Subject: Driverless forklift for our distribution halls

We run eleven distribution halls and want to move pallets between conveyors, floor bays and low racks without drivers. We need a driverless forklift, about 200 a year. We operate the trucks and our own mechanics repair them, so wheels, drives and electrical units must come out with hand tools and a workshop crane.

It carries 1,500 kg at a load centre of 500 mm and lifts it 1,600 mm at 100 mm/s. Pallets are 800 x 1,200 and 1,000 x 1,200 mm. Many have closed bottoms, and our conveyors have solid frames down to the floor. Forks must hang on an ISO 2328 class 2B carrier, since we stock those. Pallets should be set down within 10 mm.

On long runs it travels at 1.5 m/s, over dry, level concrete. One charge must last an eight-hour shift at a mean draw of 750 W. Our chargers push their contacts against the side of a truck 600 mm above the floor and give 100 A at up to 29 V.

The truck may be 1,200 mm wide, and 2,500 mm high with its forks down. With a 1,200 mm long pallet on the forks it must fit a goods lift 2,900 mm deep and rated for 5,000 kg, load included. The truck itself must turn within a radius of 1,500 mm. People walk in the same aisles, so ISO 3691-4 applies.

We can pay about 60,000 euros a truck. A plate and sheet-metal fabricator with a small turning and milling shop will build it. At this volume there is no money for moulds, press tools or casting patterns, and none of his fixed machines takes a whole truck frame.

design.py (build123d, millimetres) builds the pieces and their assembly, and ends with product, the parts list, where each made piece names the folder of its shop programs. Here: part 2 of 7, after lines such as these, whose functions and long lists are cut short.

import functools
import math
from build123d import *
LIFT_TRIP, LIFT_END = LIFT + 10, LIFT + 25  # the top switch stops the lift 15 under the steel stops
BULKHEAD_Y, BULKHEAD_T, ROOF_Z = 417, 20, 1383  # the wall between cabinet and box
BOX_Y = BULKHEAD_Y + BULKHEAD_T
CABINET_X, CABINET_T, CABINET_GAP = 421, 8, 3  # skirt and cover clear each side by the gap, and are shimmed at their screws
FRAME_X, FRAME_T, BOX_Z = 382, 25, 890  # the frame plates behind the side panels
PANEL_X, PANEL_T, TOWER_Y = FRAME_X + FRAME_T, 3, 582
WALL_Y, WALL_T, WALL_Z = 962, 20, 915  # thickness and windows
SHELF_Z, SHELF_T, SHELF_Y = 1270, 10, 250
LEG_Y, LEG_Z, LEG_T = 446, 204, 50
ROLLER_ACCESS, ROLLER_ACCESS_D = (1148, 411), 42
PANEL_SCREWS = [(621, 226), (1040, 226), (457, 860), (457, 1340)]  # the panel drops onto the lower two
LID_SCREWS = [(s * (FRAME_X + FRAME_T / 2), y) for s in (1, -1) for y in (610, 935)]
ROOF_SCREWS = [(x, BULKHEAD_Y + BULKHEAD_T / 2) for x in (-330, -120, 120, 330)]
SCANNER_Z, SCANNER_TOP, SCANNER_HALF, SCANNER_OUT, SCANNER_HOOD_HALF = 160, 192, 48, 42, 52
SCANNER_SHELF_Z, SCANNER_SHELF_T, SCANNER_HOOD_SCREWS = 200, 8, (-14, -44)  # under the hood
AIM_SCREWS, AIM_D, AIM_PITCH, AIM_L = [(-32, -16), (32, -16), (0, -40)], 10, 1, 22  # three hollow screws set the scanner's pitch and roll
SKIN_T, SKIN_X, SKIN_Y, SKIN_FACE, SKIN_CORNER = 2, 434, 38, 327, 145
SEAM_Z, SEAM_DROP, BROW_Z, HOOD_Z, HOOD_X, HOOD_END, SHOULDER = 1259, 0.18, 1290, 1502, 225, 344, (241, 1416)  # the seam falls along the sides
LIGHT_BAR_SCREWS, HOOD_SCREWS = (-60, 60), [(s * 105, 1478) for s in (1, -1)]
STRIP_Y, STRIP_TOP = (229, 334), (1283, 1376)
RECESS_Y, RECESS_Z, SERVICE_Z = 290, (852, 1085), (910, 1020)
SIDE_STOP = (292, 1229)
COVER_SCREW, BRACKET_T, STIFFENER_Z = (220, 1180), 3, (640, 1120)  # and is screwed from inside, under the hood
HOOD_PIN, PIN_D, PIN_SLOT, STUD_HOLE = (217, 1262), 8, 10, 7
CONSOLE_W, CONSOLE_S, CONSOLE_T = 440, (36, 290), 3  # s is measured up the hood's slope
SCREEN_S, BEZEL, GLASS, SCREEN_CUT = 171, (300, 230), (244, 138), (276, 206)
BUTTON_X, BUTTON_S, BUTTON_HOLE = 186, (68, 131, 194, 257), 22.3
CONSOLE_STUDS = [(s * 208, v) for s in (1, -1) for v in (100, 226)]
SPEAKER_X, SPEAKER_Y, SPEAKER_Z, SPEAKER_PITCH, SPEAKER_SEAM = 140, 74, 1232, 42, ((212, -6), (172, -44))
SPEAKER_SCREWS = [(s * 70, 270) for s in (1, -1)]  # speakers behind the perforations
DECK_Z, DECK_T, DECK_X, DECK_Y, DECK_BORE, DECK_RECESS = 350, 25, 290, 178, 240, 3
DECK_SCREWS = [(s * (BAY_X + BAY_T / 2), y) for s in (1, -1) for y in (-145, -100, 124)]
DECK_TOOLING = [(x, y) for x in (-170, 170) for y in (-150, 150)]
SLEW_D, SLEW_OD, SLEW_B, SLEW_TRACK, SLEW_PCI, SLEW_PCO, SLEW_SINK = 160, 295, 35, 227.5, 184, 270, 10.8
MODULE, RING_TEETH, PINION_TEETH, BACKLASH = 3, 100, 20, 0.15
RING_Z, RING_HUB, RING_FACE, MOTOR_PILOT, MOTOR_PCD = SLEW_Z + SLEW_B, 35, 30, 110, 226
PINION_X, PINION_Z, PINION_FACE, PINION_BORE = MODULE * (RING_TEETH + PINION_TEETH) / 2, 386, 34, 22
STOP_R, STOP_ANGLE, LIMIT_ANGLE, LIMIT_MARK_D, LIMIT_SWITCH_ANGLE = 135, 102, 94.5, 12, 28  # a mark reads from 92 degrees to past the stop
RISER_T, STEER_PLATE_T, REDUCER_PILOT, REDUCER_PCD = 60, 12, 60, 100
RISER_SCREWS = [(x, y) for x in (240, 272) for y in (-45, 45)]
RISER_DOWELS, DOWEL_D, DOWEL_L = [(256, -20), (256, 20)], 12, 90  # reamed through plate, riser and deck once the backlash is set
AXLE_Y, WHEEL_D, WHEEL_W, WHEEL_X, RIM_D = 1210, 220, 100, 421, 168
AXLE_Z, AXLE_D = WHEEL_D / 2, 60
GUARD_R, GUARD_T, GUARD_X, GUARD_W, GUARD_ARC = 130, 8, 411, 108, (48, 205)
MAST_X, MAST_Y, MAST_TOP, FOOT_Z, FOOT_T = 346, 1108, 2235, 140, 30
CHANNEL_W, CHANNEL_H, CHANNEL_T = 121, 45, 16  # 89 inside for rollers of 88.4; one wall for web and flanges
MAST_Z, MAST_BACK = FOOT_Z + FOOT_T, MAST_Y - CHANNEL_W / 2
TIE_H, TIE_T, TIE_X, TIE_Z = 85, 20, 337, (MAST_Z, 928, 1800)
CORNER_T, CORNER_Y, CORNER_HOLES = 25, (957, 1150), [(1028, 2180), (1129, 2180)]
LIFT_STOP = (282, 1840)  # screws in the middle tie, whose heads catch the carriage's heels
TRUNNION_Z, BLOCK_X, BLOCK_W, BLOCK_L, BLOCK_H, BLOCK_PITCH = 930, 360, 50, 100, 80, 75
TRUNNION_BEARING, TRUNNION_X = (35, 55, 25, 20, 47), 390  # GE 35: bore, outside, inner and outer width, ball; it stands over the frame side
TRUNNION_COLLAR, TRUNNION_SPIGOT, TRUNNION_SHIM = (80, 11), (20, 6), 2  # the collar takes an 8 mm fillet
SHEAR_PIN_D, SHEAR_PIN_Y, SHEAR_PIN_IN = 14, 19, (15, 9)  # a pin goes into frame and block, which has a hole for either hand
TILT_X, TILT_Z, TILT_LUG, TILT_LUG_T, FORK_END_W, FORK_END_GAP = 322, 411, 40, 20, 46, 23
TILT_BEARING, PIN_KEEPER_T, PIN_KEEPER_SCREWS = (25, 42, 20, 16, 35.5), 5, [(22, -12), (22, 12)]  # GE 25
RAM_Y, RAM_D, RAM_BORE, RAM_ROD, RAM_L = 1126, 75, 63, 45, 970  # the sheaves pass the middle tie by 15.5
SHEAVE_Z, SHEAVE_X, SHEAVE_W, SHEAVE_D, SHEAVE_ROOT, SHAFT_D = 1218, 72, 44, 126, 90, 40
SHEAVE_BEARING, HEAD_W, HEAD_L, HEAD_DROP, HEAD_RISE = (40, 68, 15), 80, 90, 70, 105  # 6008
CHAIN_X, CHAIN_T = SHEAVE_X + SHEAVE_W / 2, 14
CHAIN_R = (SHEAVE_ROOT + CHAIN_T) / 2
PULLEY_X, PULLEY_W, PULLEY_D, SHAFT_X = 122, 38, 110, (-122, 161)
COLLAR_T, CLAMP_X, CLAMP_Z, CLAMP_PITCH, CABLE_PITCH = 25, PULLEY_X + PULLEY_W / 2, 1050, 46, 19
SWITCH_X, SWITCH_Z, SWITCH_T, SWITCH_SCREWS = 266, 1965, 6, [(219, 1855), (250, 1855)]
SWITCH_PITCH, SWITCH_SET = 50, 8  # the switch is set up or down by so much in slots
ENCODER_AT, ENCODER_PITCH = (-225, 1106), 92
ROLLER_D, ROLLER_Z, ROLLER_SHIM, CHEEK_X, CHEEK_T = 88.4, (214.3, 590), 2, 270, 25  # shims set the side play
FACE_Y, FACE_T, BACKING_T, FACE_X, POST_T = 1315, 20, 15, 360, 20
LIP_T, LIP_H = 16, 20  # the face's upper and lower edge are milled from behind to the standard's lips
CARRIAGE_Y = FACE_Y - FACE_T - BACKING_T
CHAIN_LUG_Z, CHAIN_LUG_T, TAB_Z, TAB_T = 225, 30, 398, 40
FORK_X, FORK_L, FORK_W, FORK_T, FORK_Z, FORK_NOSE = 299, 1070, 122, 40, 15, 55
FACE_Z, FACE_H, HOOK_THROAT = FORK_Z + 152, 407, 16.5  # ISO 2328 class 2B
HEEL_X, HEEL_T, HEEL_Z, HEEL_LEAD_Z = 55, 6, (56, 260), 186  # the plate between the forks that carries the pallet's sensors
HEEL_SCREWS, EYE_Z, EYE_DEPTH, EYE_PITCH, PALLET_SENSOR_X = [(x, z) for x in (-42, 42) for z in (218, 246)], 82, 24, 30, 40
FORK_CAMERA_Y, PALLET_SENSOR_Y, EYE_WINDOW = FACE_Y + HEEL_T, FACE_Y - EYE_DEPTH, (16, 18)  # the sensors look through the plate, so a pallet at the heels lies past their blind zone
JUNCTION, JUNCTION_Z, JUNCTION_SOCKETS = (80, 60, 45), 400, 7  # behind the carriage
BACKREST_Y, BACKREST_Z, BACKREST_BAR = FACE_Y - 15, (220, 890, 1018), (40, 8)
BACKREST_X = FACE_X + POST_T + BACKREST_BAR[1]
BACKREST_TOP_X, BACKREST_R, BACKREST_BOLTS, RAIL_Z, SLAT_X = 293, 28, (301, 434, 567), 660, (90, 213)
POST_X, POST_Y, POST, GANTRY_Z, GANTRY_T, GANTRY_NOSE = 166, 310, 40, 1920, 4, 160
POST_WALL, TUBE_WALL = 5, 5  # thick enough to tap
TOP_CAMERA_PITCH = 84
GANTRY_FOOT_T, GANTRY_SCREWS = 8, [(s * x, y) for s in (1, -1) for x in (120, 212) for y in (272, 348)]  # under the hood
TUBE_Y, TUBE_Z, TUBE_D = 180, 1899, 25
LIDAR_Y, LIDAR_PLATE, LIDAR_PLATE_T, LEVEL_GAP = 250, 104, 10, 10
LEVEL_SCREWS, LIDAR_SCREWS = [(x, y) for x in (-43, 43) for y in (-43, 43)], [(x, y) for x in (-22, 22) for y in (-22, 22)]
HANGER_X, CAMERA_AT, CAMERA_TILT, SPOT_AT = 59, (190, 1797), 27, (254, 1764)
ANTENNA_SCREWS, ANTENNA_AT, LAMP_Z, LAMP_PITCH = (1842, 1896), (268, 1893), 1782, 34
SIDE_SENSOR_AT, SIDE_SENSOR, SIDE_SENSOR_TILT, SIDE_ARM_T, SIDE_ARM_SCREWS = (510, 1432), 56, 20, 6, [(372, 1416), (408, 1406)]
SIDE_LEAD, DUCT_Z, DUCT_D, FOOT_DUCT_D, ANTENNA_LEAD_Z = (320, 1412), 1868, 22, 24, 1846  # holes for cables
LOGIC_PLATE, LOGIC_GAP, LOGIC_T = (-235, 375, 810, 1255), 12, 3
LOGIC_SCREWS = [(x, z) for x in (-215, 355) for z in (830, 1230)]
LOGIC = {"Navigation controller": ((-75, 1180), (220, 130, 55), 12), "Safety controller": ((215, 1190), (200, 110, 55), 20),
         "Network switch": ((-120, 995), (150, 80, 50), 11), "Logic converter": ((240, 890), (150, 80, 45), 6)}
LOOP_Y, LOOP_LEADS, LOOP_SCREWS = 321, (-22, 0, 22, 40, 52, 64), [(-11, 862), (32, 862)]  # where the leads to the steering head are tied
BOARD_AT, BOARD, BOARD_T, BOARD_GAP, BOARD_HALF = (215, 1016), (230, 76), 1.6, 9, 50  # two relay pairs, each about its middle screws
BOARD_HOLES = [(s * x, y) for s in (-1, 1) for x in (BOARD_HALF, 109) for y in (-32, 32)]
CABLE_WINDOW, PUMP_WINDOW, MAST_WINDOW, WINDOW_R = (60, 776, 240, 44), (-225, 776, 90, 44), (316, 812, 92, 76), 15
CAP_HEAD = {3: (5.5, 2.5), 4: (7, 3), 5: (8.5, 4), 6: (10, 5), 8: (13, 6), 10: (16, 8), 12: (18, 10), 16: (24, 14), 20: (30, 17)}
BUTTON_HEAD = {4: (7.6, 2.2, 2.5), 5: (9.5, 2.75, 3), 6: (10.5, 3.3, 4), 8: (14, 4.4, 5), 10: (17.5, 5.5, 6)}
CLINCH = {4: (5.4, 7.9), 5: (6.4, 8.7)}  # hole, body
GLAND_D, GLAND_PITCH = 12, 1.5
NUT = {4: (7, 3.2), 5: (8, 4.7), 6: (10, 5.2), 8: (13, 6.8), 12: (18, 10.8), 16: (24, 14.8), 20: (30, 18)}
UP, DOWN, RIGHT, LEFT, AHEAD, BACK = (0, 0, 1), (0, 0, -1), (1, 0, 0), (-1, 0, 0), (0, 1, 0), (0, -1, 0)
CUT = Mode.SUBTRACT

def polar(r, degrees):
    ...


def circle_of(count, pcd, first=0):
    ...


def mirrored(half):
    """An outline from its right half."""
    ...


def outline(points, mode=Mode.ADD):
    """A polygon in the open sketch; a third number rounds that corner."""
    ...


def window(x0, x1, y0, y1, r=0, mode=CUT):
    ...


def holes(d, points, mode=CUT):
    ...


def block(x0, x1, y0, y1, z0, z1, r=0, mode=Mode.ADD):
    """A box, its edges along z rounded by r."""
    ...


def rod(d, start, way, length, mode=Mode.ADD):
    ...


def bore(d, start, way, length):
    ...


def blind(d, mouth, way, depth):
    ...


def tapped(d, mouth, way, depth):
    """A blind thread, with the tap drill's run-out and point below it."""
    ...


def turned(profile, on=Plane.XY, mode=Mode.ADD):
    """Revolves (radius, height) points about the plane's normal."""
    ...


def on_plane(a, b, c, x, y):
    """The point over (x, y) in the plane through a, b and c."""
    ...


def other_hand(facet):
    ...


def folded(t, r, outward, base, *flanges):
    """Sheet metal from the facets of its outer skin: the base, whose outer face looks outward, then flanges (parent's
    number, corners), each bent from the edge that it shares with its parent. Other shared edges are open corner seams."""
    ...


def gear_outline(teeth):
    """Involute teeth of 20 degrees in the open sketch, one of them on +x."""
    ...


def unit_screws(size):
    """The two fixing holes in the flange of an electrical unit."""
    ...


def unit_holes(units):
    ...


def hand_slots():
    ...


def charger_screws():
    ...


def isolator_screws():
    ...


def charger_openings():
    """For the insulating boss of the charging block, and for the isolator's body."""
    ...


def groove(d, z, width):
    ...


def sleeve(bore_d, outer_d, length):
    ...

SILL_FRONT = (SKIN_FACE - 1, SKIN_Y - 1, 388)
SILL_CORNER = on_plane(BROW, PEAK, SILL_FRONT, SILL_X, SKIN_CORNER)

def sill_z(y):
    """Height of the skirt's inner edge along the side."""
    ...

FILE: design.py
def make_scanner_shelf():
    """Welded to the skirt's corner at y = 0. The scanner hangs under it, and the hood is screwed to its edges."""
    with BuildPart() as p:
        with BuildSketch():
            window(-SCANNER_HOOD_HALF, SCANNER_HOOD_HALF, -56, 0, mode=Mode.ADD)
            holes(AIM_D, AIM_SCREWS)
        extrude(amount=SCANNER_SHELF_T)
        for s in (1, -1):
            for y in SCANNER_HOOD_SCREWS:
                tapped(4, (s * SCANNER_HOOD_HALF, y, SCANNER_SHELF_T / 2), (-s, 0, 0), 8)
    return p.part


def make_scanner_hood():
    """Lies against the skirt's corner at y = 0 and stands out toward -y."""
    top = [(x, y, 250 + 0.64 * y) for x, y in mirrored([(SCANNER_HOOD_HALF + SKIN_T, -1.5), (SCANNER_HOOD_HALF + SKIN_T, -62), (33, -83)])]
    with BuildPart() as p:
        folded(SKIN_T, SKIN_T, UP, top, *[(0, [a, b, (*b[:2], 126), (*a[:2], 126)]) for a, b in zip(top, top[1:])])
        for y in SCANNER_HOOD_SCREWS:
            bore(4.5, (-70, y, SCANNER_SHELF_Z + SCANNER_SHELF_T / 2), RIGHT, 140)
    return p.part


def seam_z(y):
    return SEAM_Z - SEAM_DROP * (y - SKIN_Y)


def make_cover():
    top, a, b, c = SEAM_Z - 0.75, (SKIN_FACE, SKIN_Y), (SKIN_X, SKIN_CORNER), (SKIN_X, STRIP_Y[0] - 1)
    low = {a: SILL_FRONT[2] + 1.5, b: SILL_CORNER[2] + 1.5, c: sill_z(c[1]) + 1.5}
    wall = lambda p, q: [(*p, low[p]), (*q, low[q]), (*q, seam_z(q[1]) - 0.75), (*p, seam_z(p[1]) - 0.75)]
    with BuildPart() as p:
        folded(SKIN_T, 10, BACK, mirrored([(*a, low[a]), (*a, top)]), (0, wall(a, b)), (1, wall(b, c)), (0, other_hand(wall(a, b))), (3, other_hand(wall(b, c))))
        with BuildSketch(Plane.XZ.offset(-SKIN_Y)):
            window(-221, 221, top - 3, top + 1, mode=Mode.ADD)  # finger gap under the hood
            holes(5, [(s * (SPEAKER_X + 46 - 14 * i - 7 * row), top - 10 - 9 * row) for s in (1, -1) for row in range(4) for i in range(6)], Mode.ADD)
            for s in (1, -1):  # seams beside the perforations
                SlotArc(Edge.make_line(*[(s * x, top + z) for x, z in SPEAKER_SEAM]), 1.6)
            with Locations((0, top + SPEAKER_SEAM[1][1])), GridLocations(112, 0, 3, 1):  # and the one under them, which hangs on bridges
                SlotOverall(107, 1.6)
        extrude(amount=-SKIN_T, mode=CUT)
    return p.part


def make_cover_stiffener():
    # Stitch welded inside the cover's wide face
    with BuildPart() as p:
        with BuildSketch():
            outline([(0, 0), (20, 0), (20, 3), (3, 3), (3, 20), (0, 20)])
        extrude(amount=SKIN_FACE - 27, both=True)
    return p.part


BRACKET_X = CABINET_X - CABINET_GAP
BRACKET_Y = SKIN_CORNER - (SKIN_X - BRACKET_X) + SKIN_T * math.sqrt(2)


def make_cover_bracket():
    # Reaches from the cover's corner to the inside of the cabinet's side
    screw = COVER_SCREW[0] - BRACKET_Y
    with BuildPart() as p:
        folded(BRACKET_T, BRACKET_T, UP, [(0, -16, 0), (screw + 14, -16, 0), (screw + 14, 16, 0), (0, 16, 0)], (0, [(0, -16, 0), (0, 16, 0), (-28, 16, -28), (-28, -16, -28)]))
        bore(7.5, (screw, 0, 0), DOWN, BRACKET_T)
    return p.part


SLOPE = Plane((0, SKIN_Y, BROW_Z), x_dir=RIGHT, z_dir=(0, -1, 1))  # the hood's face, at 45 degrees
HOOD_Y = SKIN_Y + HOOD_Z - BROW_Z


def make_hood():
    # Flat facets with tight bends and corner seams
    brow, top, shoulder = (SKIN_FACE, SKIN_Y, BROW_Z), (HOOD_X, HOOD_Y, HOOD_Z), (SKIN_X, *SHOULDER)
    corner = on_plane(brow, top, shoulder, SKIN_X, SKIN_CORNER)
    foot, end = (lambda p: (p[0], p[1], seam_z(p[1]) + 0.75)), (lambda p: (p[0], HOOD_END, p[2]))
    cheek = [corner, shoulder, end(shoulder), (SKIN_X, HOOD_END, ROOF_Z + 4), (SKIN_X, STRIP_Y[0] - 1, STRIP_TOP[0] + 1), foot((SKIN_X, STRIP_Y[0] - 1)), foot(corner)]
    flanges = [(0, mirrored([foot(brow), brow])), (0, mirrored([top, end(top)]))]
    for hand in (list, other_hand):
        k = len(flanges) + 1
        flanges += [(0, hand([brow, corner, shoulder, top])), (k, hand([brow, corner, foot(corner), foot(brow)])), (k, hand(cheek)), (2, hand([top, shoulder, end(shoulder), end(top)]))]
    with BuildPart() as p:
        folded(SKIN_T, SKIN_T, SLOPE.z_dir, mirrored([brow, top]), *flanges)
        with BuildSketch(SLOPE):
            window(-BEZEL[0] / 2 - 2, BEZEL[0] / 2 + 2, SCREEN_S - SCREEN_CUT[1] / 2 - 8, SCREEN_S + SCREEN_CUT[1] / 2 + 8, 5, Mode.ADD)
            for s in (1, -1):
                with Locations(*[(s * BUTTON_X, v) for v in BUTTON_S]):
                    RectangleRounded(40, 46, 5)
            holes(STUD_HOLE, CONSOLE_STUDS, Mode.ADD)
        extrude(amount=-SKIN_T, mode=CUT)
        for s in (1, -1):
            block(s * POST_X - POST / 2 - 2, s * POST_X + POST / 2 + 2, POST_Y - POST / 2 - 2, HOOD_END + 1, HOOD_Z - 4, HOOD_Z + 1, mode=CUT)
        for x in (*LIGHT_BAR_SCREWS, 0):
            bore(4.5 if x else 8, (x, POST_Y, HOOD_Z - 4), UP, 5)
        with BuildSketch(Plane.YZ):
            for y, z, length in ((228, 1369, 56), (240, 1362, 70), (256, 1359, 78), (274, 1356, 84)):  # louvres
                with Locations((y, z)):
                    SlotOverall(length, 4, rotation=41)
        extrude(amount=SKIN_X + 1, both=True, mode=CUT)
    return p.part


def make_hood_tab():
    # Hangs under the hood's top
    with BuildPart() as p:
        with BuildSketch():
            outline(mirrored([(16, HOOD_Z - SKIN_T - HOOD_SCREWS[0][1]), (16, -12, 6)]))
            holes(5, [(0, 0)])
        extrude(amount=6)
    return p.part


def make_side_strip():
    (y0, y1), (z0, z1) = STRIP_Y, RECESS_Z
    with BuildPart() as p:
        with BuildSketch():
            outline([(y0, sill_z(y0) + 1.5), (y1, sill_z(y1) + 1.5), (y1, z0), (RECESS_Y, z0 + 14), (RECESS_Y, z1 - 12), (y1, z1), (y1, STRIP_TOP[1]), (y0, STRIP_TOP[0])])
            holes(BUTTON_HOLE, [SIDE_STOP])
        extrude(amount=SKIN_T)
    return p.part


def make_console():
    with BuildPart() as p:
        with BuildSketch():
            window(-CONSOLE_W / 2, CONSOLE_W / 2, *CONSOLE_S, 14, Mode.ADD)
            with Locations((0, SCREEN_S)):
                RectangleRounded(*SCREEN_CUT, 2, mode=CUT)
            holes(BUTTON_HOLE, [(s * BUTTON_X, v) for s in (1, -1) for v in BUTTON_S])
            holes(4.5, screen_screws())
        extrude(amount=CONSOLE_T)
    return p.part


def screen_screws():
    return [(s * (SCREEN_CUT[0] + BEZEL[0]) / 4, SCREEN_S + v) for s in (1, -1) for v in (-71, 55)]


def side_panel(charger):
    top = MAST_Y + BLOCK_L / 2
    with BuildPart() as p:
        with BuildSketch():
            outline([(BOX_Y + 2, LEG_Z + 3), (1229, LEG_Z + 3), (top, 740), (top, BOX_Z - 1, 8), (TOWER_Y, BOX_Z - 1), (TOWER_Y, ROOF_Z + PANEL_T, 15), (BOX_Y + 2, ROOF_Z + PANEL_T)])
            holes(2 * GUARD_R + 6, [(AXLE_Y, AXLE_Z)])
            window(PANEL_SCREWS[0][0] - 3.5, PANEL_SCREWS[1][0] + 3.5, LEG_Z, LEG_Z + 11)
            for y, z in PANEL_SCREWS[:2]:
                SlotArc(Edge.make_line((y, LEG_Z), (y, z + 8)), 7, mode=CUT)
            hand_slots()
            holes(ROLLER_ACCESS_D, [ROLLER_ACCESS])
            holes(6.6, PANEL_SCREWS[2:])
            if charger:
                charger_openings()
                holes(6.6, charger_screws() + isolator_screws())
        extrude(amount=PANEL_T)
    return p.part


def make_side_panel():
    return side_panel(False)


def make_charger_panel():
    return side_panel(True)


def make_lid():
    with BuildPart() as p:
        with BuildSketch():
            window(-PANEL_X - PANEL_T, PANEL_X + PANEL_T, TOWER_Y + 1, WALL_Y - 1, 3, Mode.ADD)
            holes(6.6, LID_SCREWS)
        extrude(amount=PANEL_T)
    return p.part


def make_tower_cover():
    z, y, wide, narrow = ROOF_Z + PANEL_T, HOOD_END, SKIN_X - SKIN_T - 1, PANEL_X - 0.5
    roof = mirrored([(wide, y, z), (wide, BOX_Y, z), (narrow, BOX_Y, z), (narrow, TOWER_Y, z)])
    gable = mirrored([(wide, y, z), (wide, y, SHOULDER[1] - 2), (HOOD_X - 1, y, HOOD_Z - 3)])
    with BuildPart() as p:
        folded(PANEL_T, PANEL_T, UP, roof, (0, gable), (0, mirrored([(narrow, TOWER_Y, z), (narrow, TOWER_Y, BOX_Z + 1)])))
        for x, at in ROOF_SCREWS:
            bore(6.6, (x, at, ROOF_Z), UP, PANEL_T)
        for s in (1, -1):
            for x, at in SIDE_ARM_SCREWS:
                bore(CLINCH[5][0], (s * x, y, at), BACK, PANEL_T)
            bore(GLAND_D + 0.3, (s * SIDE_LEAD[0], y, SIDE_LEAD[1]), BACK, PANEL_T)
        for x, at in HOOD_SCREWS:
            bore(6.6, (x, y, at), BACK, PANEL_T)
    return p.part


def side_sensor_screws():
    return [(SIDE_SENSOR_AT[0] + x, SIDE_SENSOR_AT[1] + z) for x, z in circle_of(2, 30, -SIDE_SENSOR_TILT)]


def make_sensor_arm():
    with BuildPart() as p:
        with BuildSketch():
            outline([(355, 1402, 4), (440, 1392), (530, 1412, 8), (535, 1442, 8), (480, 1454), (446, 1426), (355, 1464, 4)])
            holes(5.5, SIDE_ARM_SCREWS)
            holes(4.5, side_sensor_screws())
            holes(8, [SIDE_SENSOR_AT])
        extrude(amount=SIDE_ARM_T)
    return p.part


def speaker_screws():
    return [(s * SPEAKER_X + x, SPEAKER_Z + z) for s in (1, -1) for x, z in circle_of(2, SPEAKER_PITCH * math.sqrt(2), 45)]


def make_speaker_bracket():
    z = SHELF_Z + SHELF_T + SKIN_T
    with BuildPart() as p:
        folded(SKIN_T, SKIN_T, UP, mirrored([(180, SPEAKER_Y, z), (180, 110, z), (90, 200, z), (90, 285, z)]), (0, mirrored([(180, SPEAKER_Y, z), (180, SPEAKER_Y, SPEAKER_Z - 34)])))
        for x, y in SPEAKER_SCREWS:
            bore(5.5, (x, y, z), DOWN, SKIN_T)
        with BuildSketch(Plane.XZ.offset(-SPEAKER_Y)):
            holes(45, [(s * SPEAKER_X, SPEAKER_Z) for s in (1, -1)], Mode.ADD)
            holes(CLINCH[4][0], speaker_screws(), Mode.ADD)
        extrude(amount=-SKIN_T, mode=CUT)
    return p.part


def make_logic_plate():
    with BuildPart() as p:
        with BuildSketch():
            window(*LOGIC_PLATE, 6, Mode.ADD)
            holes(6.6, LOGIC_SCREWS)
            holes(CLINCH[5][0], unit_holes(LOGIC) + LOOP_SCREWS)
            holes(4.2, [(BOARD_AT[0] + x, BOARD_AT[1] + z) for x, z in BOARD_HOLES])
        extrude(amount=LOGIC_T)
    return p.part


def make_loop_anchor():
    # The leads to the steering head are tied through its slots
    with BuildPart() as p:
        with BuildSketch():
            window(LOOP_LEADS[0] - 16, LOOP_LEADS[-1] + 14, 830, 872, 4, Mode.ADD)
            holes(5.5, LOOP_SCREWS)
            with Locations(*[((a + b) / 2, 843) for a, b in zip((LOOP_LEADS[0] - 18, *LOOP_LEADS), (*LOOP_LEADS, LOOP_LEADS[-1] + 14))]):
                SlotOverall(10, 4, rotation=90, mode=CUT)
        extrude(amount=LOGIC_T)
    return p.part


def make_stop_board():
    with BuildPart() as p:
        with BuildSketch():
            Rectangle(*BOARD)
            holes(3.2, BOARD_HOLES)
        extrude(amount=BOARD_T)
    return p.part


# ---------------------------------------------------------------- Steering, about the steering axis

def make_deck():
    with BuildPart() as p:
        with BuildSketch():
            RectangleRounded(2 * DECK_X, 2 * DECK_Y, 15)
            holes(DECK_BORE, [(0, 0)])
            holes(17.5, DECK_SCREWS)
            holes(6.6, DECK_TOOLING)
            holes(DOWEL_D, RISER_DOWELS)
            holes(10, circle_of(12, SLEW_PCO) + RISER_SCREWS + [polar(STOP_R, 180 + s * STOP_ANGLE) for s in (1, -1)])
        extrude(amount=DECK_T)
        bore(SLEW_OD + 0.05, (0, 0, 0), UP, DECK_RECESS)  # register of the slewing bearing
    return p.part


RING_TIP, RING_H = MODULE * (RING_TEETH + 2) / 2, RING_HUB + RING_FACE
RING_OUTSIDE = [(SLEW_D / 2 - 1, -5), (SLEW_D / 2 - 0.02, -4), (SLEW_D / 2 - 0.02, 0), (105, 0), (106, 1), (106, RING_HUB), (RING_TIP, RING_HUB), (RING_TIP, RING_H)]
RING_INSIDE = [(MOTOR_PILOT / 2 + r, z) for r, z in ((2, -5), (1, -4), (1, RING_H - 13), (0, RING_H - 12), (0, RING_H - 1), (1, RING_H))]


def make_ring_gear():
    with BuildPart() as p:
        turned([*RING_OUTSIDE[:-2], (144, RING_HUB), (144, RING_H), *RING_INSIDE[::-1]])
        with Locations(*[(x, y, RING_H) for x, y in circle_of(12, SLEW_PCI)]):
            CounterBoreHole(5.5, 9, 11)
        for x, y in circle_of(4, MOTOR_PCD, 45):
            tapped(8, (x, y, RING_H), DOWN, 16)
        bore(10, (-STOP_R, 0, RING_H), DOWN, RING_FACE)  # stop screw
        for s in (1, -1):
            bore(LIMIT_MARK_D, (*polar(STOP_R, LIMIT_SWITCH_ANGLE + s * LIMIT_ANGLE), RING_H), DOWN, RING_FACE)  # marks for the limit switch
        with BuildSketch(Plane.XY.offset(RING_HUB)):
            gear_outline(RING_TEETH)
            holes(286, [(0, 0)])
        extrude(amount=RING_FACE)
    return p.part


PINION_TIP, PINION_KEY = MODULE * (PINION_TEETH + 2) / 2, (6, 13.8, 0.5)  # keyway: width, reach, corner radius
PINION_INSIDE = [(PINION_BORE / 2 + 0.5, 0), (PINION_BORE / 2, 0.5), (PINION_BORE / 2, PINION_FACE - 0.5), (PINION_BORE / 2 + 0.5, PINION_FACE)]


def make_pinion():
    with BuildPart() as p:
        with BuildSketch():
            gear_outline(PINION_TEETH)
            window(0, PINION_KEY[1], -PINION_KEY[0] / 2, PINION_KEY[0] / 2, PINION_KEY[2])  # DIN 6885 keyway
        extrude(amount=PINION_FACE)
        turned([(0, 0), *PINION_INSIDE, (0, PINION_FACE)], mode=CUT)
    return p.part


def make_steering_riser():
    with BuildPart() as p:
        with BuildSketch():
            outline([(170, -62), (288, -62), (288, 62), (170, 62), (170, 42), (222, 42, 25), (222, -42, 25), (170, -42)])
            holes(11, RISER_SCREWS)
            holes(DOWEL_D, RISER_DOWELS)
        extrude(amount=RISER_T)
    return p.part


def reducer_screws():
    return [(PINION_X + x, y) for x, y in circle_of(4, REDUCER_PCD, 45)]


def make_steering_plate():
    with BuildPart() as p:
        with BuildSketch():
            outline([(132, -62, 8), (288, -62), (288, 62), (150, 62), (128, 84, 8), (100, 84, 5), (100, 72), (132, 25)])
            holes(11, RISER_SCREWS)
            holes(DOWEL_D, RISER_DOWELS)
            holes(6, reducer_screws())
            holes(REDUCER_PILOT, [(PINION_X, 0)])
            holes(8, [polar(STOP_R, LIMIT_SWITCH_ANGLE)])  # M8 x 1, for a proximity switch to IEC 60947-5-2
        extrude(amount=STEER_PLATE_T)
    return p.part


# ---------------------------------------------------------------- Mast

def make_upright():
    """Stands on z = 0 with the back of its web at y = 0 and its flanges toward +y."""
    with BuildPart() as p:
        with BuildSketch():
            window(-CHANNEL_W / 2, CHANNEL_W / 2, 0, CHANNEL_H, mode=Mode.ADD)
            window(CHANNEL_T - CHANNEL_W / 2, CHANNEL_W / 2 - CHANNEL_T, CHANNEL_T, CHANNEL_H)
        extrude(amount=MAST_TOP - MAST_Z)
        blind(TRUNNION_SPIGOT[0], (0, 0, TRUNNION_Z - MAST_Z), AHEAD, TRUNNION_SPIGOT[1] + 0.5)
    return p.part


def make_mast_foot():
    with BuildPart() as p:
        with BuildSketch():
            window(-MAST_X, MAST_X, MAST_BACK - TIE_T, MAST_BACK + CHANNEL_W, mode=Mode.ADD)
            holes(25, [(0, RAM_Y)])  # takes the ram's spigot
            holes(5, [(ENCODER_AT[0], ENCODER_AT[1] + s * ENCODER_PITCH / 2) for s in (1, -1)])
        extrude(amount=FOOT_T)
    return p.part


def tie(*drilled):
    with BuildPart() as p:
        block(-TIE_X, TIE_X, 0, TIE_H, 0, TIE_T)
        for d, mouth, way, depth in drilled:
            tapped(d, mouth, way, depth)
    return p.part


def make_foot_tie():
    return tie(*[(5, (x + 200, TIE_H / 2, 0), UP, 10) for x, _ in unit_screws((40,))])


def make_lower_tie():
    return tie(*[(8, (CLAMP_X + s * CLAMP_PITCH / 2, TIE_H, TIE_T / 2), BACK, 16) for s in (1, -1)])


def make_middle_tie():
    with BuildPart() as p:
        add(tie(*[(6, (x, z - TIE_Z[2], TIE_T), DOWN, 12) for x, z in SWITCH_SCREWS]))
        for s in (1, -1):
            bore(16, (s * LIFT_STOP[0], LIFT_STOP[1] - TIE_Z[2], 0), UP, TIE_T)
    return p.part


def make_top_tube():
    with BuildPart() as p:
        with BuildSketch():
            RectangleRounded(40, 60, 6)
            RectangleRounded(32, 52, 2, mode=CUT)
        extrude(amount=MAST_X, both=True)
        bore(5, (0, -30, 0), AHEAD, 4)  # vent
    return p.part


def make_corner_plate():
    with BuildPart() as p:
        with BuildSketch():
            outline([(CORNER_Y[0], MAST_TOP), (CORNER_Y[0], 2157), (1072, 2078), (CORNER_Y[1], 2078, 6), (CORNER_Y[1], MAST_TOP)])
            holes(25, CORNER_HOLES)  # for the crane's shackle, and for a plug weld to the upright
        extrude(amount=CORNER_T)
    return p.part


TRUNNION_SHOULDER, TRUNNION_R = TRUNNION_X - TRUNNION_BEARING[2] / 2 - TRUNNION_SHIM - MAST_X, TRUNNION_BEARING[0] / 2 - 0.02
TRUNNION_OUTSIDE = [(TRUNNION_SPIGOT[0] / 2 - 1, -TRUNNION_SPIGOT[1]), (TRUNNION_SPIGOT[0] / 2 - 0.05, 1 - TRUNNION_SPIGOT[1]), (TRUNNION_SPIGOT[0] / 2 - 0.05, 0),
                    (TRUNNION_COLLAR[0] / 2, 0), (TRUNNION_COLLAR[0] / 2, TRUNNION_COLLAR[1] - 1), (TRUNNION_COLLAR[0] / 2 - 1, TRUNNION_COLLAR[1]), (24, TRUNNION_COLLAR[1]),
                    (22, TRUNNION_COLLAR[1] + 2), (22, TRUNNION_SHOULDER), (TRUNNION_R, TRUNNION_SHOULDER), (TRUNNION_R, TRUNNION_SHOULDER + 27), (TRUNNION_R - 1, TRUNNION_SHOULDER + 28.5)]


def make_trunnion():
    with BuildPart() as p:
        turned([(0, TRUNNION_OUTSIDE[0][1]), *TRUNNION_OUTSIDE, (0, TRUNNION_OUTSIDE[-1][1])])
    return p.part


BLOCK_SEAT, BLOCK_RELIEF = (TRUNNION_BEARING[1] - 0.02, TRUNNION_X + TRUNNION_BEARING[3] / 2 - BLOCK_X), (48, 45)  # diameter and depth; the seat is M7


def make_trunnion_block():
    """z runs outward along the tilt axis, from the face toward the mast."""
    with BuildPart() as p:
        block(-BLOCK_L / 2, BLOCK_L / 2, -BLOCK_H / 2, BLOCK_H / 2, 0, BLOCK_W)
        turned([(0, 0), (BLOCK_SEAT[0] / 2 + 0.5, 0), (BLOCK_SEAT[0] / 2, 0.5), (BLOCK_SEAT[0] / 2, BLOCK_SEAT[1]), (0, BLOCK_SEAT[1])], mode=CUT)
        bore(BLOCK_RELIEF[0], (0, 0, 0), UP, BLOCK_RELIEF[1])
        for s in (1, -1):
            mouth = (s * BLOCK_PITCH / 2, BLOCK_H / 2, FRAME_X + FRAME_T / 2 - BLOCK_X)
            bore(13, mouth, BACK, BLOCK_H)
            bore(20, mouth, BACK, 13)
            blind(SHEAR_PIN_D, (s * SHEAR_PIN_Y, -BLOCK_H / 2, FRAME_X + FRAME_T / 2 - BLOCK_X), AHEAD, SHEAR_PIN_IN[1] + 1)
    return p.part


TILT_PIN_R, TILT_PIN_ENDS = TILT_BEARING[0] / 2 - 0.02, (-FORK_END_W - 2, PIN_KEEPER_T + 7)  # z = 0 is the outer face of the clevis
TILT_PIN_OUTSIDE = [(TILT_PIN_R - 1, TILT_PIN_ENDS[0]), (TILT_PIN_R, TILT_PIN_ENDS[0] + 1.5), (TILT_PIN_R, TILT_PIN_ENDS[1] - 1), (TILT_PIN_R - 1, TILT_PIN_ENDS[1])]
TILT_PIN_GROOVE = (18, -0.2, PIN_KEEPER_T + 0.4)  # diameter, start, width


def make_tilt_pin():
    with BuildPart() as p:
        turned([(0, TILT_PIN_ENDS[0]), *TILT_PIN_OUTSIDE, (0, TILT_PIN_ENDS[1])])
        groove(*TILT_PIN_GROOVE)
    return p.part


def make_pin_keeper():
    # Lies in the pin's groove
    with BuildPart() as p:
        with BuildSketch():
            window(TILT_PIN_GROOVE[0] / 2 + 0.3, 32, -21, 21, 3, Mode.ADD)
            holes(6.6, PIN_KEEPER_SCREWS)
        extrude(amount=PIN_KEEPER_T)
    return p.part


COLLAR_R = 58


def make_ram_collar():
    back, step = MAST_BACK - TIE_T, RAM_Y - 26
    with BuildPart() as p:
        with BuildSketch():
            outline(mirrored([(20, RAM_Y - COLLAR_R, 6), (20, back), (122, back), (122, step, 15), (COLLAR_R, step, 8), (COLLAR_R, RAM_Y + COLLAR_R, 30)]))
            holes(RAM_D + 2, [(0, RAM_Y)])
            holes(17.5, [(s * CHAIN_X, RAM_Y - CHAIN_R) for s in (1, -1)])
        extrude(amount=COLLAR_T)
        for way in (RIGHT, LEFT, AHEAD, BACK):
            bore(10, (0, RAM_Y, COLLAR_T / 2), way, COLLAR_R)  # screws that set the barrel parallel to the mast
    return p.part


ROD_SOCKET = (36, 35)


def make_crosshead():
    """z runs along the sheave shaft."""
    with BuildPart() as p:
        with BuildSketch():
            outline(mirrored([(HEAD_L / 2, -HEAD_DROP), (HEAD_L / 2, HEAD_RISE, HEAD_L / 2 - 2)]))
            holes(SHAFT_D + 0.04, [(0, 0)])
        extrude(amount=HEAD_W / 2, both=True)
        bore(ROD_SOCKET[0], (0, -HEAD_DROP, 0), AHEAD, ROD_SOCKET[1])
        bore(8, (HEAD_L / 2, ROD_SOCKET[1] / 2 - HEAD_DROP, 0), LEFT, HEAD_L / 2)
        bore(8, (HEAD_L / 2, 0, 0), LEFT, HEAD_L / 2)
        tapped(8, (0, HEAD_RISE, 0), BACK, 16)  # for a lifting eye; a screw closes it
    return p.part


def make_chain_guard():
    with BuildPart() as p:
        with BuildSketch():
            window(0, SHEAVE_X + SHEAVE_W + 14 - HEAD_W / 2, -26, 26, 0, Mode.ADD)
        extrude(amount=6)
    return p.part


SHAFT_OUTSIDE = [(SHAFT_D / 2 - 1, SHAFT_X[0]), (SHAFT_D / 2, SHAFT_X[0] + 1.5), (SHAFT_D / 2, SHAFT_X[1] - 1.5), (SHAFT_D / 2 - 1, SHAFT_X[1])]


def make_sheave_shaft():
    with BuildPart() as p:
        turned([(0, SHAFT_X[0]), *SHAFT_OUTSIDE, (0, SHAFT_X[1])])
        for z, way in zip(SHAFT_X, (UP, DOWN)):
            tapped(10, (0, 0, z), way, 20)
    return p.part


SHEAVE_OUTSIDE = [(SHEAVE_D / 2 - 1, 0), (SHEAVE_D / 2, 1), (SHEAVE_D / 2, SHEAVE_W - 1), (SHEAVE_D / 2 - 1, SHEAVE_W)]
SHEAVE_SEAT = (SHEAVE_BEARING[1] - 0.015) / 2  # M7
SHEAVE_INSIDE = [(34.5, 0), (SHEAVE_SEAT, 0.5), (SHEAVE_SEAT, SHEAVE_BEARING[2]), (31, SHEAVE_BEARING[2]), (31, SHEAVE_W - SHEAVE_BEARING[2]), (SHEAVE_SEAT, SHEAVE_W - SHEAVE_BEARING[2]),
                 (SHEAVE_SEAT, SHEAVE_W - 0.5), (34.5, SHEAVE_W)]
SHEAVE_GROOVES = [(SHEAVE_ROOT, 6, SHEAVE_W - 12)]  # diameter, start, width
PULLEY_OUTSIDE = [(PULLEY_D / 2 - 1, 0), (PULLEY_D / 2, 1), (PULLEY_D / 2, PULLEY_W - 1), (PULLEY_D / 2 - 1, PULLEY_W)]
PULLEY_INSIDE = [(SHAFT_D / 2 + 1, 0), (SHAFT_D / 2 + 0.15, 1), (SHAFT_D / 2 + 0.15, PULLEY_W - 1), (SHAFT_D / 2 + 1, PULLEY_W)]
PULLEY_GROOVES = [(2 * CHAIN_R - 6, (PULLEY_W + s * CABLE_PITCH - 11) / 2, 11) for s in (-1, 1)]


def grooved_wheel(outside, inside, grooves):
    with BuildPart() as p:
        turned(outside + inside[::-1])
        for sizes in grooves:
            groove(*sizes)
    return p.part


def make_sheave():
    return grooved_wheel(SHEAVE_OUTSIDE, SHEAVE_INSIDE, SHEAVE_GROOVES)


def make_cable_pulley():
    return grooved_wheel(PULLEY_OUTSIDE, PULLEY_INSIDE, PULLEY_GROOVES)


def make_sheave_spacer():
    return sleeve(41, 49, SHEAVE_X - HEAD_W / 2)


def make_pulley_spacer():
    return sleeve(41, 49, PULLEY_X - SHEAVE_X - SHEAVE_W - 0.5)


def make_keeper():
    with BuildPart() as p:
        with BuildSketch():
            Circle(48)
            outline(mirrored([(24, 0), (24, 58, 6)]))
            holes(11, [(0, 0)])
        extrude(amount=6)
    return p.part


def make_cable_clamp():
    """Carries the glands that grip the two carriage cables."""
    with BuildPart() as p:
        block(-35, 35, -12, 33, 0, 40)
        for s in (1, -1):
            bore(12.5, (s * CLAMP_PITCH / 2, 0, 0), UP, 40)
            bore(GLAND_D, (s * CABLE_PITCH / 2, 22, 0), UP, 40)
    return p.part


def switch_screws():
    return [(SWITCH_X, SWITCH_Z + s * SWITCH_PITCH / 2) for s in (1, -1)]


def make_switch_bracket():
    with BuildPart() as p:
        with BuildSketch():
            outline([(207, 1842, 3), (254, 1842), (254, 1823, 3), (271, 1823, 3), (271, 1850), (280, 1860), (280, 2008, 3), (252, 2008, 3), (252, 1868), (207, 1868, 3)])
            holes(6.6, SWITCH_SCREWS)
            with Locations(*switch_screws()):
                SlotOverall(2 * SWITCH_SET + 5.5, 5.5, rotation=90, mode=CUT)
        extrude(amount=SWITCH_T)
    return p.part


# ---------------------------------------------------------------- Carriage and backrest

def make_carriage_cheek():
    with BuildPart() as p:
        with BuildSketch():
            low, high, heel = MAST_Z + 6, ROLLER_Z[1] + 37, LIFT_STOP[1] - CAP_HEAD[16][0] / 2 - LIFT_END
            outline([(MAST_BACK + 7, low, 5), (1170, low), (CARRIAGE_Y, FACE_Z + 22), (CARRIAGE_Y, FACE_Z + FACE_H - 22), (1170, high), (MAST_Y - 34, high, 20),
                     (MAST_Y - 34, heel, 5), (MAST_BACK + 7, heel)])
            holes(25, [(MAST_Y, z) for z in ROLLER_Z])
        extrude(amount=CHEEK_T)
    return p.part


def carriage_windows():
    for s in (1, -1):
        window(s * 155 - 95, s * 155 + 95, FACE_Z + 110, FACE_Z + FACE_H - 110, 25)


def make_carriage_back():
    with BuildPart() as p:
        with BuildSketch():
            window(-FACE_X, FACE_X, FACE_Z + 20, FACE_Z + FACE_H - 20, mode=Mode.ADD)
            window(-36, 36, FACE_Z, FACE_Z + 36, 5)
            carriage_windows()
            holes(5, [(x, JUNCTION_Z) for x, _ in unit_screws(JUNCTION)])
        extrude(amount=BACKING_T)
    return p.part

def make_carriage_face():
    """ISO 2328 class 2B fork carrier; the hooks grip its upper and lower edge."""
    top = FACE_Z + FACE_H
    with BuildPart() as p:
        with BuildSketch():
            window(-FACE_X, FACE_X, FACE_Z, top, mode=Mode.ADD)
            carriage_windows()
            window(-36, 36, FACE_Z - 10, FACE_Z + 36, 5)  # the forks' lower hooks go on here
            holes(6, HEEL_SCREWS)
            for x in (-FORK_X, -220, -120, 120, 220, FORK_X):
                outline([(x - 4, top - 12), (x + 4, top - 12), (x + 8, top), (x - 8, top)], CUT)  # notches for the forks' latches
        extrude(amount=FACE_T)
        for z in (FACE_Z, top - LIP_H):
            block(-FACE_X, FACE_X, z, z + LIP_H, LIP_T, FACE_T, mode=CUT)
        tapped(8, (0, top, LIP_T / 2), BACK, 16)  # fork stop screw
    return p.part


def eye_screws(*eyes):
    return [(x, EYE_Z + s * EYE_PITCH / 2) for x in eyes for s in (1, -1)]


def make_heel_plate():
    """Hangs from the carriage over the forks' gate. What it carries stays behind the forks' faces."""
    with BuildPart() as p:
        with BuildSketch():
            window(-HEEL_X, HEEL_X, *HEEL_Z, 6, Mode.ADD)
            holes(6.6, HEEL_SCREWS)
            holes(4, eye_screws(-PALLET_SENSOR_X, 0, PALLET_SENSOR_X))
            holes(DUCT_D, [(0, HEEL_LEAD_Z)])
            with Locations(*both(PALLET_SENSOR_X, EYE_Z)):
                RectangleRounded(*EYE_WINDOW, 3, mode=CUT)
        extrude(amount=HEEL_T)
    return p.part


def make_carriage_post():
    with BuildPart() as p:
        block(CARRIAGE_Y, FACE_Y, FACE_Z + 44, BACKREST_BOLTS[-1] + 18, 0, POST_T)
        for z in BACKREST_BOLTS:
            bore(10, (BACKREST_Y, z, 0), UP, POST_T)
    return p.part


def make_chain_lug():
    """Its wing carries the glands of the carriage cables."""
    y, wing = RAM_Y + CHAIN_R, CLAMP_X - CHAIN_X
    with BuildPart() as p:
        with BuildSketch():
            outline([(-30, y - 26, 20), (wing + 23, y - 26, 12), (wing + 23, y + 16, 12), (30, y + 16, 10), (30, CARRIAGE_Y), (-30, CARRIAGE_Y)])
            holes(17.5, [(0, y)])
            holes(GLAND_D, [(wing + s * CABLE_PITCH / 2, y) for s in (1, -1)])
        extrude(amount=CHAIN_LUG_T)
    return p.part


def make_carriage_tab():
    """Trips the top switch on one side, too deep for the lever to drop in under it; takes the draw wire on the other."""
    with BuildPart() as p:
        with BuildSketch():
            outline([(CHEEK_X, 1098), (CHEEK_X, 1135), (206, 1135, 8), (206, MAST_BACK + 12, 5), (228, MAST_BACK + 12, 5), (228, 1098, 5)])
            holes(6, [(-ENCODER_AT[0], ENCODER_AT[1])])
        extrude(amount=TAB_T)
    return p.part


def backrest_path():
    """The middle line of the hoop, from its right foot over to its left one."""
    x, (foot, knee, top) = BACKREST_X - BACKREST_BAR[1] / 2, BACKREST_Z
    return mirrored([(x, foot), (x, knee), (BACKREST_TOP_X, top - BACKREST_BAR[1] / 2)])


def make_backrest_hoop():
    with BuildPart() as p:
        with BuildLine(Plane.XZ) as path:
            FilletPolyline(*backrest_path(), radius=BACKREST_R)
        with BuildSketch(Plane((backrest_path()[0][0], 0, BACKREST_Z[0]))):
            Rectangle(BACKREST_BAR[1], BACKREST_BAR[0])
        sweep(path=path.line)
        for z in BACKREST_BOLTS:
            bore(11, (-BACKREST_X, 0, z), RIGHT, 2 * BACKREST_X)
    return p.part


def make_backrest_rail():
    with BuildPart() as p:
        Box(2 * (BACKREST_X - BACKREST_BAR[1]), 30, BACKREST_BAR[1], align=(Align.CENTER, Align.CENTER, Align.MIN))
    return p.part


def make_backrest_slat():
    with BuildPart() as p:
        Box(35, 6, BACKREST_Z[2] - RAIL_Z - 2 * BACKREST_BAR[1], align=(Align.CENTER, Align.CENTER, Align.MIN))
    return p.part


# ---------------------------------------------------------------- Gantry

POST_Z = SHELF_Z + SHELF_T + GANTRY_FOOT_T
HEAD_X = POST_X - POST / 2


def make_gantry_foot():
    with BuildPart() as p:
        with BuildSketch():
            RectangleRounded(120, 104, 8)
            holes(9, [(x - POST_X, y - POST_Y) for x, y in GANTRY_SCREWS[:4]])
            holes(FOOT_DUCT_D, [(0, 0)])
        extrude(amount=GANTRY_FOOT_T)
    return p.part


def make_gantry_post():
    """+x is its outer face."""
    with BuildPart() as p:
        with BuildSketch():
            RectangleRounded(POST, POST, POST_WALL + 1)
            RectangleRounded(POST - 2 * POST_WALL, POST - 2 * POST_WALL, 1, mode=CUT)
        extrude(amount=GANTRY_Z - 2 - POST_Z)
        for z in (*ANTENNA_SCREWS, LAMP_Z - LAMP_PITCH / 2, LAMP_Z + LAMP_PITCH / 2):
            bore(5, (POST / 2, 0, z - POST_Z), LEFT, POST_WALL)
        bore(9, (POST / 2, 0, LAMP_Z - POST_Z), LEFT, POST_WALL)
        bore(DUCT_D, (-POST / 2, 0, DUCT_Z - POST_Z), RIGHT, POST_WALL + 1)  # cables to the head
        bore(9, (0, -POST / 2, ANTENNA_LEAD_Z - POST_Z), AHEAD, POST)
    return p.part


def make_gantry_head():
    end = POST_Y + POST / 2
    cheek = [(HEAD_X, GANTRY_NOSE, GANTRY_Z), (HEAD_X, end, GANTRY_Z), (HEAD_X, end, 1835), (HEAD_X, end - POST, 1835), (HEAD_X, GANTRY_NOSE, 1886)]
    with BuildPart() as p:
        folded(GANTRY_T, GANTRY_T, UP, mirrored(cheek[:2]), (0, cheek), (0, other_hand(cheek)))
        with BuildSketch(Plane.XY.offset(GANTRY_Z)):
            holes(5.5, [(x, LIDAR_Y + y) for x, y in LEVEL_SCREWS], Mode.ADD)
            holes(GLAND_D, [(0, LIDAR_Y)], Mode.ADD)
        extrude(amount=-GANTRY_T, mode=CUT)
        bore(DUCT_D, (-HEAD_X, POST_Y, DUCT_Z), RIGHT, 2 * HEAD_X)
    return p.part


def make_gantry_tube():
    with BuildPart() as p:
        with BuildSketch():
            Circle(TUBE_D / 2)
            Circle(TUBE_D / 2 - TUBE_WALL, mode=CUT)
        extrude(amount=HEAD_X - GANTRY_T, both=True)
        for z in (-TOP_CAMERA_PITCH / 2, TOP_CAMERA_PITCH / 2):
            bore(5, (0, -TUBE_D / 2, z), AHEAD, TUBE_WALL + 2)
    return p.part


def camera_screws():
    return [(CAMERA_AT[0] + y, CAMERA_AT[1] + z) for y, z in (polar(22, 90 - CAMERA_TILT), polar(22, 330 - CAMERA_TILT))]


def make_camera_hanger():
    top = GANTRY_Z - GANTRY_T
    with BuildPart() as p:
        with BuildSketch():
            outline([(196, top), (304, top), (304, 1895), (276, 1878), (238, 1812), (266, 1772, 6), (262, 1752, 6), (196, 1765, 6), (186, 1815), (196, 1850)])
            holes(5.5, [*camera_screws(), SPOT_AT])
        extrude(amount=3)
    return p.part


def lidar_plate(*patterns):
    with BuildPart() as p:
        with BuildSketch():
            RectangleRounded(LIDAR_PLATE, LIDAR_PLATE, 6)
            for d, points in ((16, [(0, 0)]), *patterns):
                holes(d, points)
        extrude(amount=LIDAR_PLATE_T)
    return p.part


def make_lidar_base():
    return lidar_plate((5.5, LEVEL_SCREWS))


def make_levelling_plate():
    return lidar_plate((5, LEVEL_SCREWS), (5.5, LIDAR_SCREWS))


def make_antenna_plate():
    with BuildPart() as p:
        with BuildSketch():
            outline([(240, GANTRY_Z - 1, 14), (240, 1868, 14), (286, 1822, 14), (POST_Y + POST / 2, 1822, 5), (POST_Y + POST / 2, GANTRY_Z - 1, 5)])
            holes(5.5, [(POST_Y, z) for z in ANTENNA_SCREWS])
            holes(12.5, [ANTENNA_AT])
        extrude(amount=4)
    return p.part


# ---------------------------------------------------------------- Standard parts

def hexagon(across, z, height, mode=Mode.ADD):
    add(Solid.extrude(Face(Wire.make_polygon([(*p, z) for p in circle_of(6, across / math.cos(math.pi / 6))])), (0, 0, height)), mode=mode)


@functools.cache
def cap_screw(d, length):
    head, key = CAP_HEAD[d]
    with BuildPart() as p:
        turned([(0, -length), (d / 2, -length), (d / 2, 0), (head / 2, 0), (head / 2, 0.9 * d), (head / 2 - 0.1 * d, d), (0, d)])
        hexagon(key, 0.45 * d, d, CUT)
    return p.part


@functools.cache
def button_screw(d, length):
    head, high, key = BUTTON_HEAD[d]
    with BuildPart() as p:
        turned([(0, -length), (d / 2, -length), (d / 2, 0), (head / 2, 0), (head / 2, 0.15 * high), (0.42 * head, 0.55 * high), (0.65 * key, high), (0, high)])
        hexagon(key, 0.35 * high, high, CUT)
    return p.part


def set_screw(d, length):
    with BuildPart() as p:
        rod(d, (0, 0, 0), DOWN, length)
        hexagon(d / 2, -0.4 * d, d, CUT)
    return p.part


def nut(d, across=None, high=None, flange=0):
    with BuildPart() as p:
        hexagon(across or NUT[d][0], 0, high or NUT[d][1])
        if flange:
            turned([(0, 0), (flange / 2, 0), (flange / 2, 0.15 * d), (0, 0.6 * d)])
        bore(d, (0, 0, 0), UP, 20)
    return p.part


def weld_stud(d, flange):
    with BuildPart() as p:
        turned([(0, 0), (flange / 2, 0), (flange / 2, 0.8), (d / 2, 0.8), (d / 2, 16), (0, 16)])
    return p.part


def grommet(hole, bore_d, flange, wall):
    """Grips a wall that lies from z = 0 down."""
    with BuildPart() as p:
        turned([(d / 2, z) for d, z in ((bore_d, 2), (flange, 2), (flange, 0), (hole, 0), (hole, -wall), (flange, -wall), (flange, -wall - 2), (bore_d, -wall - 2))])
        for size, r in ((0, 0.4), (-1, 0.8)):
            fillet(p.edges().filter_by(GeomType.CIRCLE).group_by(SortBy.RADIUS)[size], r)
    return p.part


def edging(opening, wall):
    """A rubber channel round a window in a wall that lies from z = 0 down."""
    w, h = opening[2] / 2, opening[3] / 2
    with BuildPart() as p:
        for lip, z0, z1, mode in ((3, 0, 2, Mode.ADD), (0, -wall, 0, Mode.ADD), (3, -wall - 2, -wall, Mode.ADD), (-2, -wall - 2, 2, CUT)):
            block(-w - lip, w + lip, -h - lip, h + lip, z0, z1, WINDOW_R + lip, mode)
    return p.part


def clinch_nut(d):
    hole, body = CLINCH[d]
    with BuildPart() as p:
        turned([(d / 2, -0.9), (hole / 2, -0.9), (hole / 2, 0), (body / 2, 0), (body / 2, 2), (d / 2, 2)])
    return p.part


def make_gland():
    with BuildPart() as p:
        hexagon(15, 0, 3.5)
        turned([(0, -8), (6, -8), (6, 5.5), (8.35, 5.5), (8.35, 16), (6, 22), (0, 22)])
        bore(6.2, (0, 0, -8), UP, 30)
    return p.part


def make_shear_pin():
    r, (down, up) = SHEAR_PIN_D / 2, SHEAR_PIN_IN
    with BuildPart() as p:
        turned([(r - 3, -down), (r - 1, -down), (r, 2 - down), (r, up - 2), (r - 1, up), (r - 3, up)])
        block(0, r, -0.75, 0.75, -down, up, mode=CUT)
    return p.part


def dowel(d, length):
    with BuildPart() as p:
        rod(d, (0, 0, 0), UP, length)
        chamfer(p.edges().filter_by(GeomType.CIRCLE), d / 10)
    return p.part
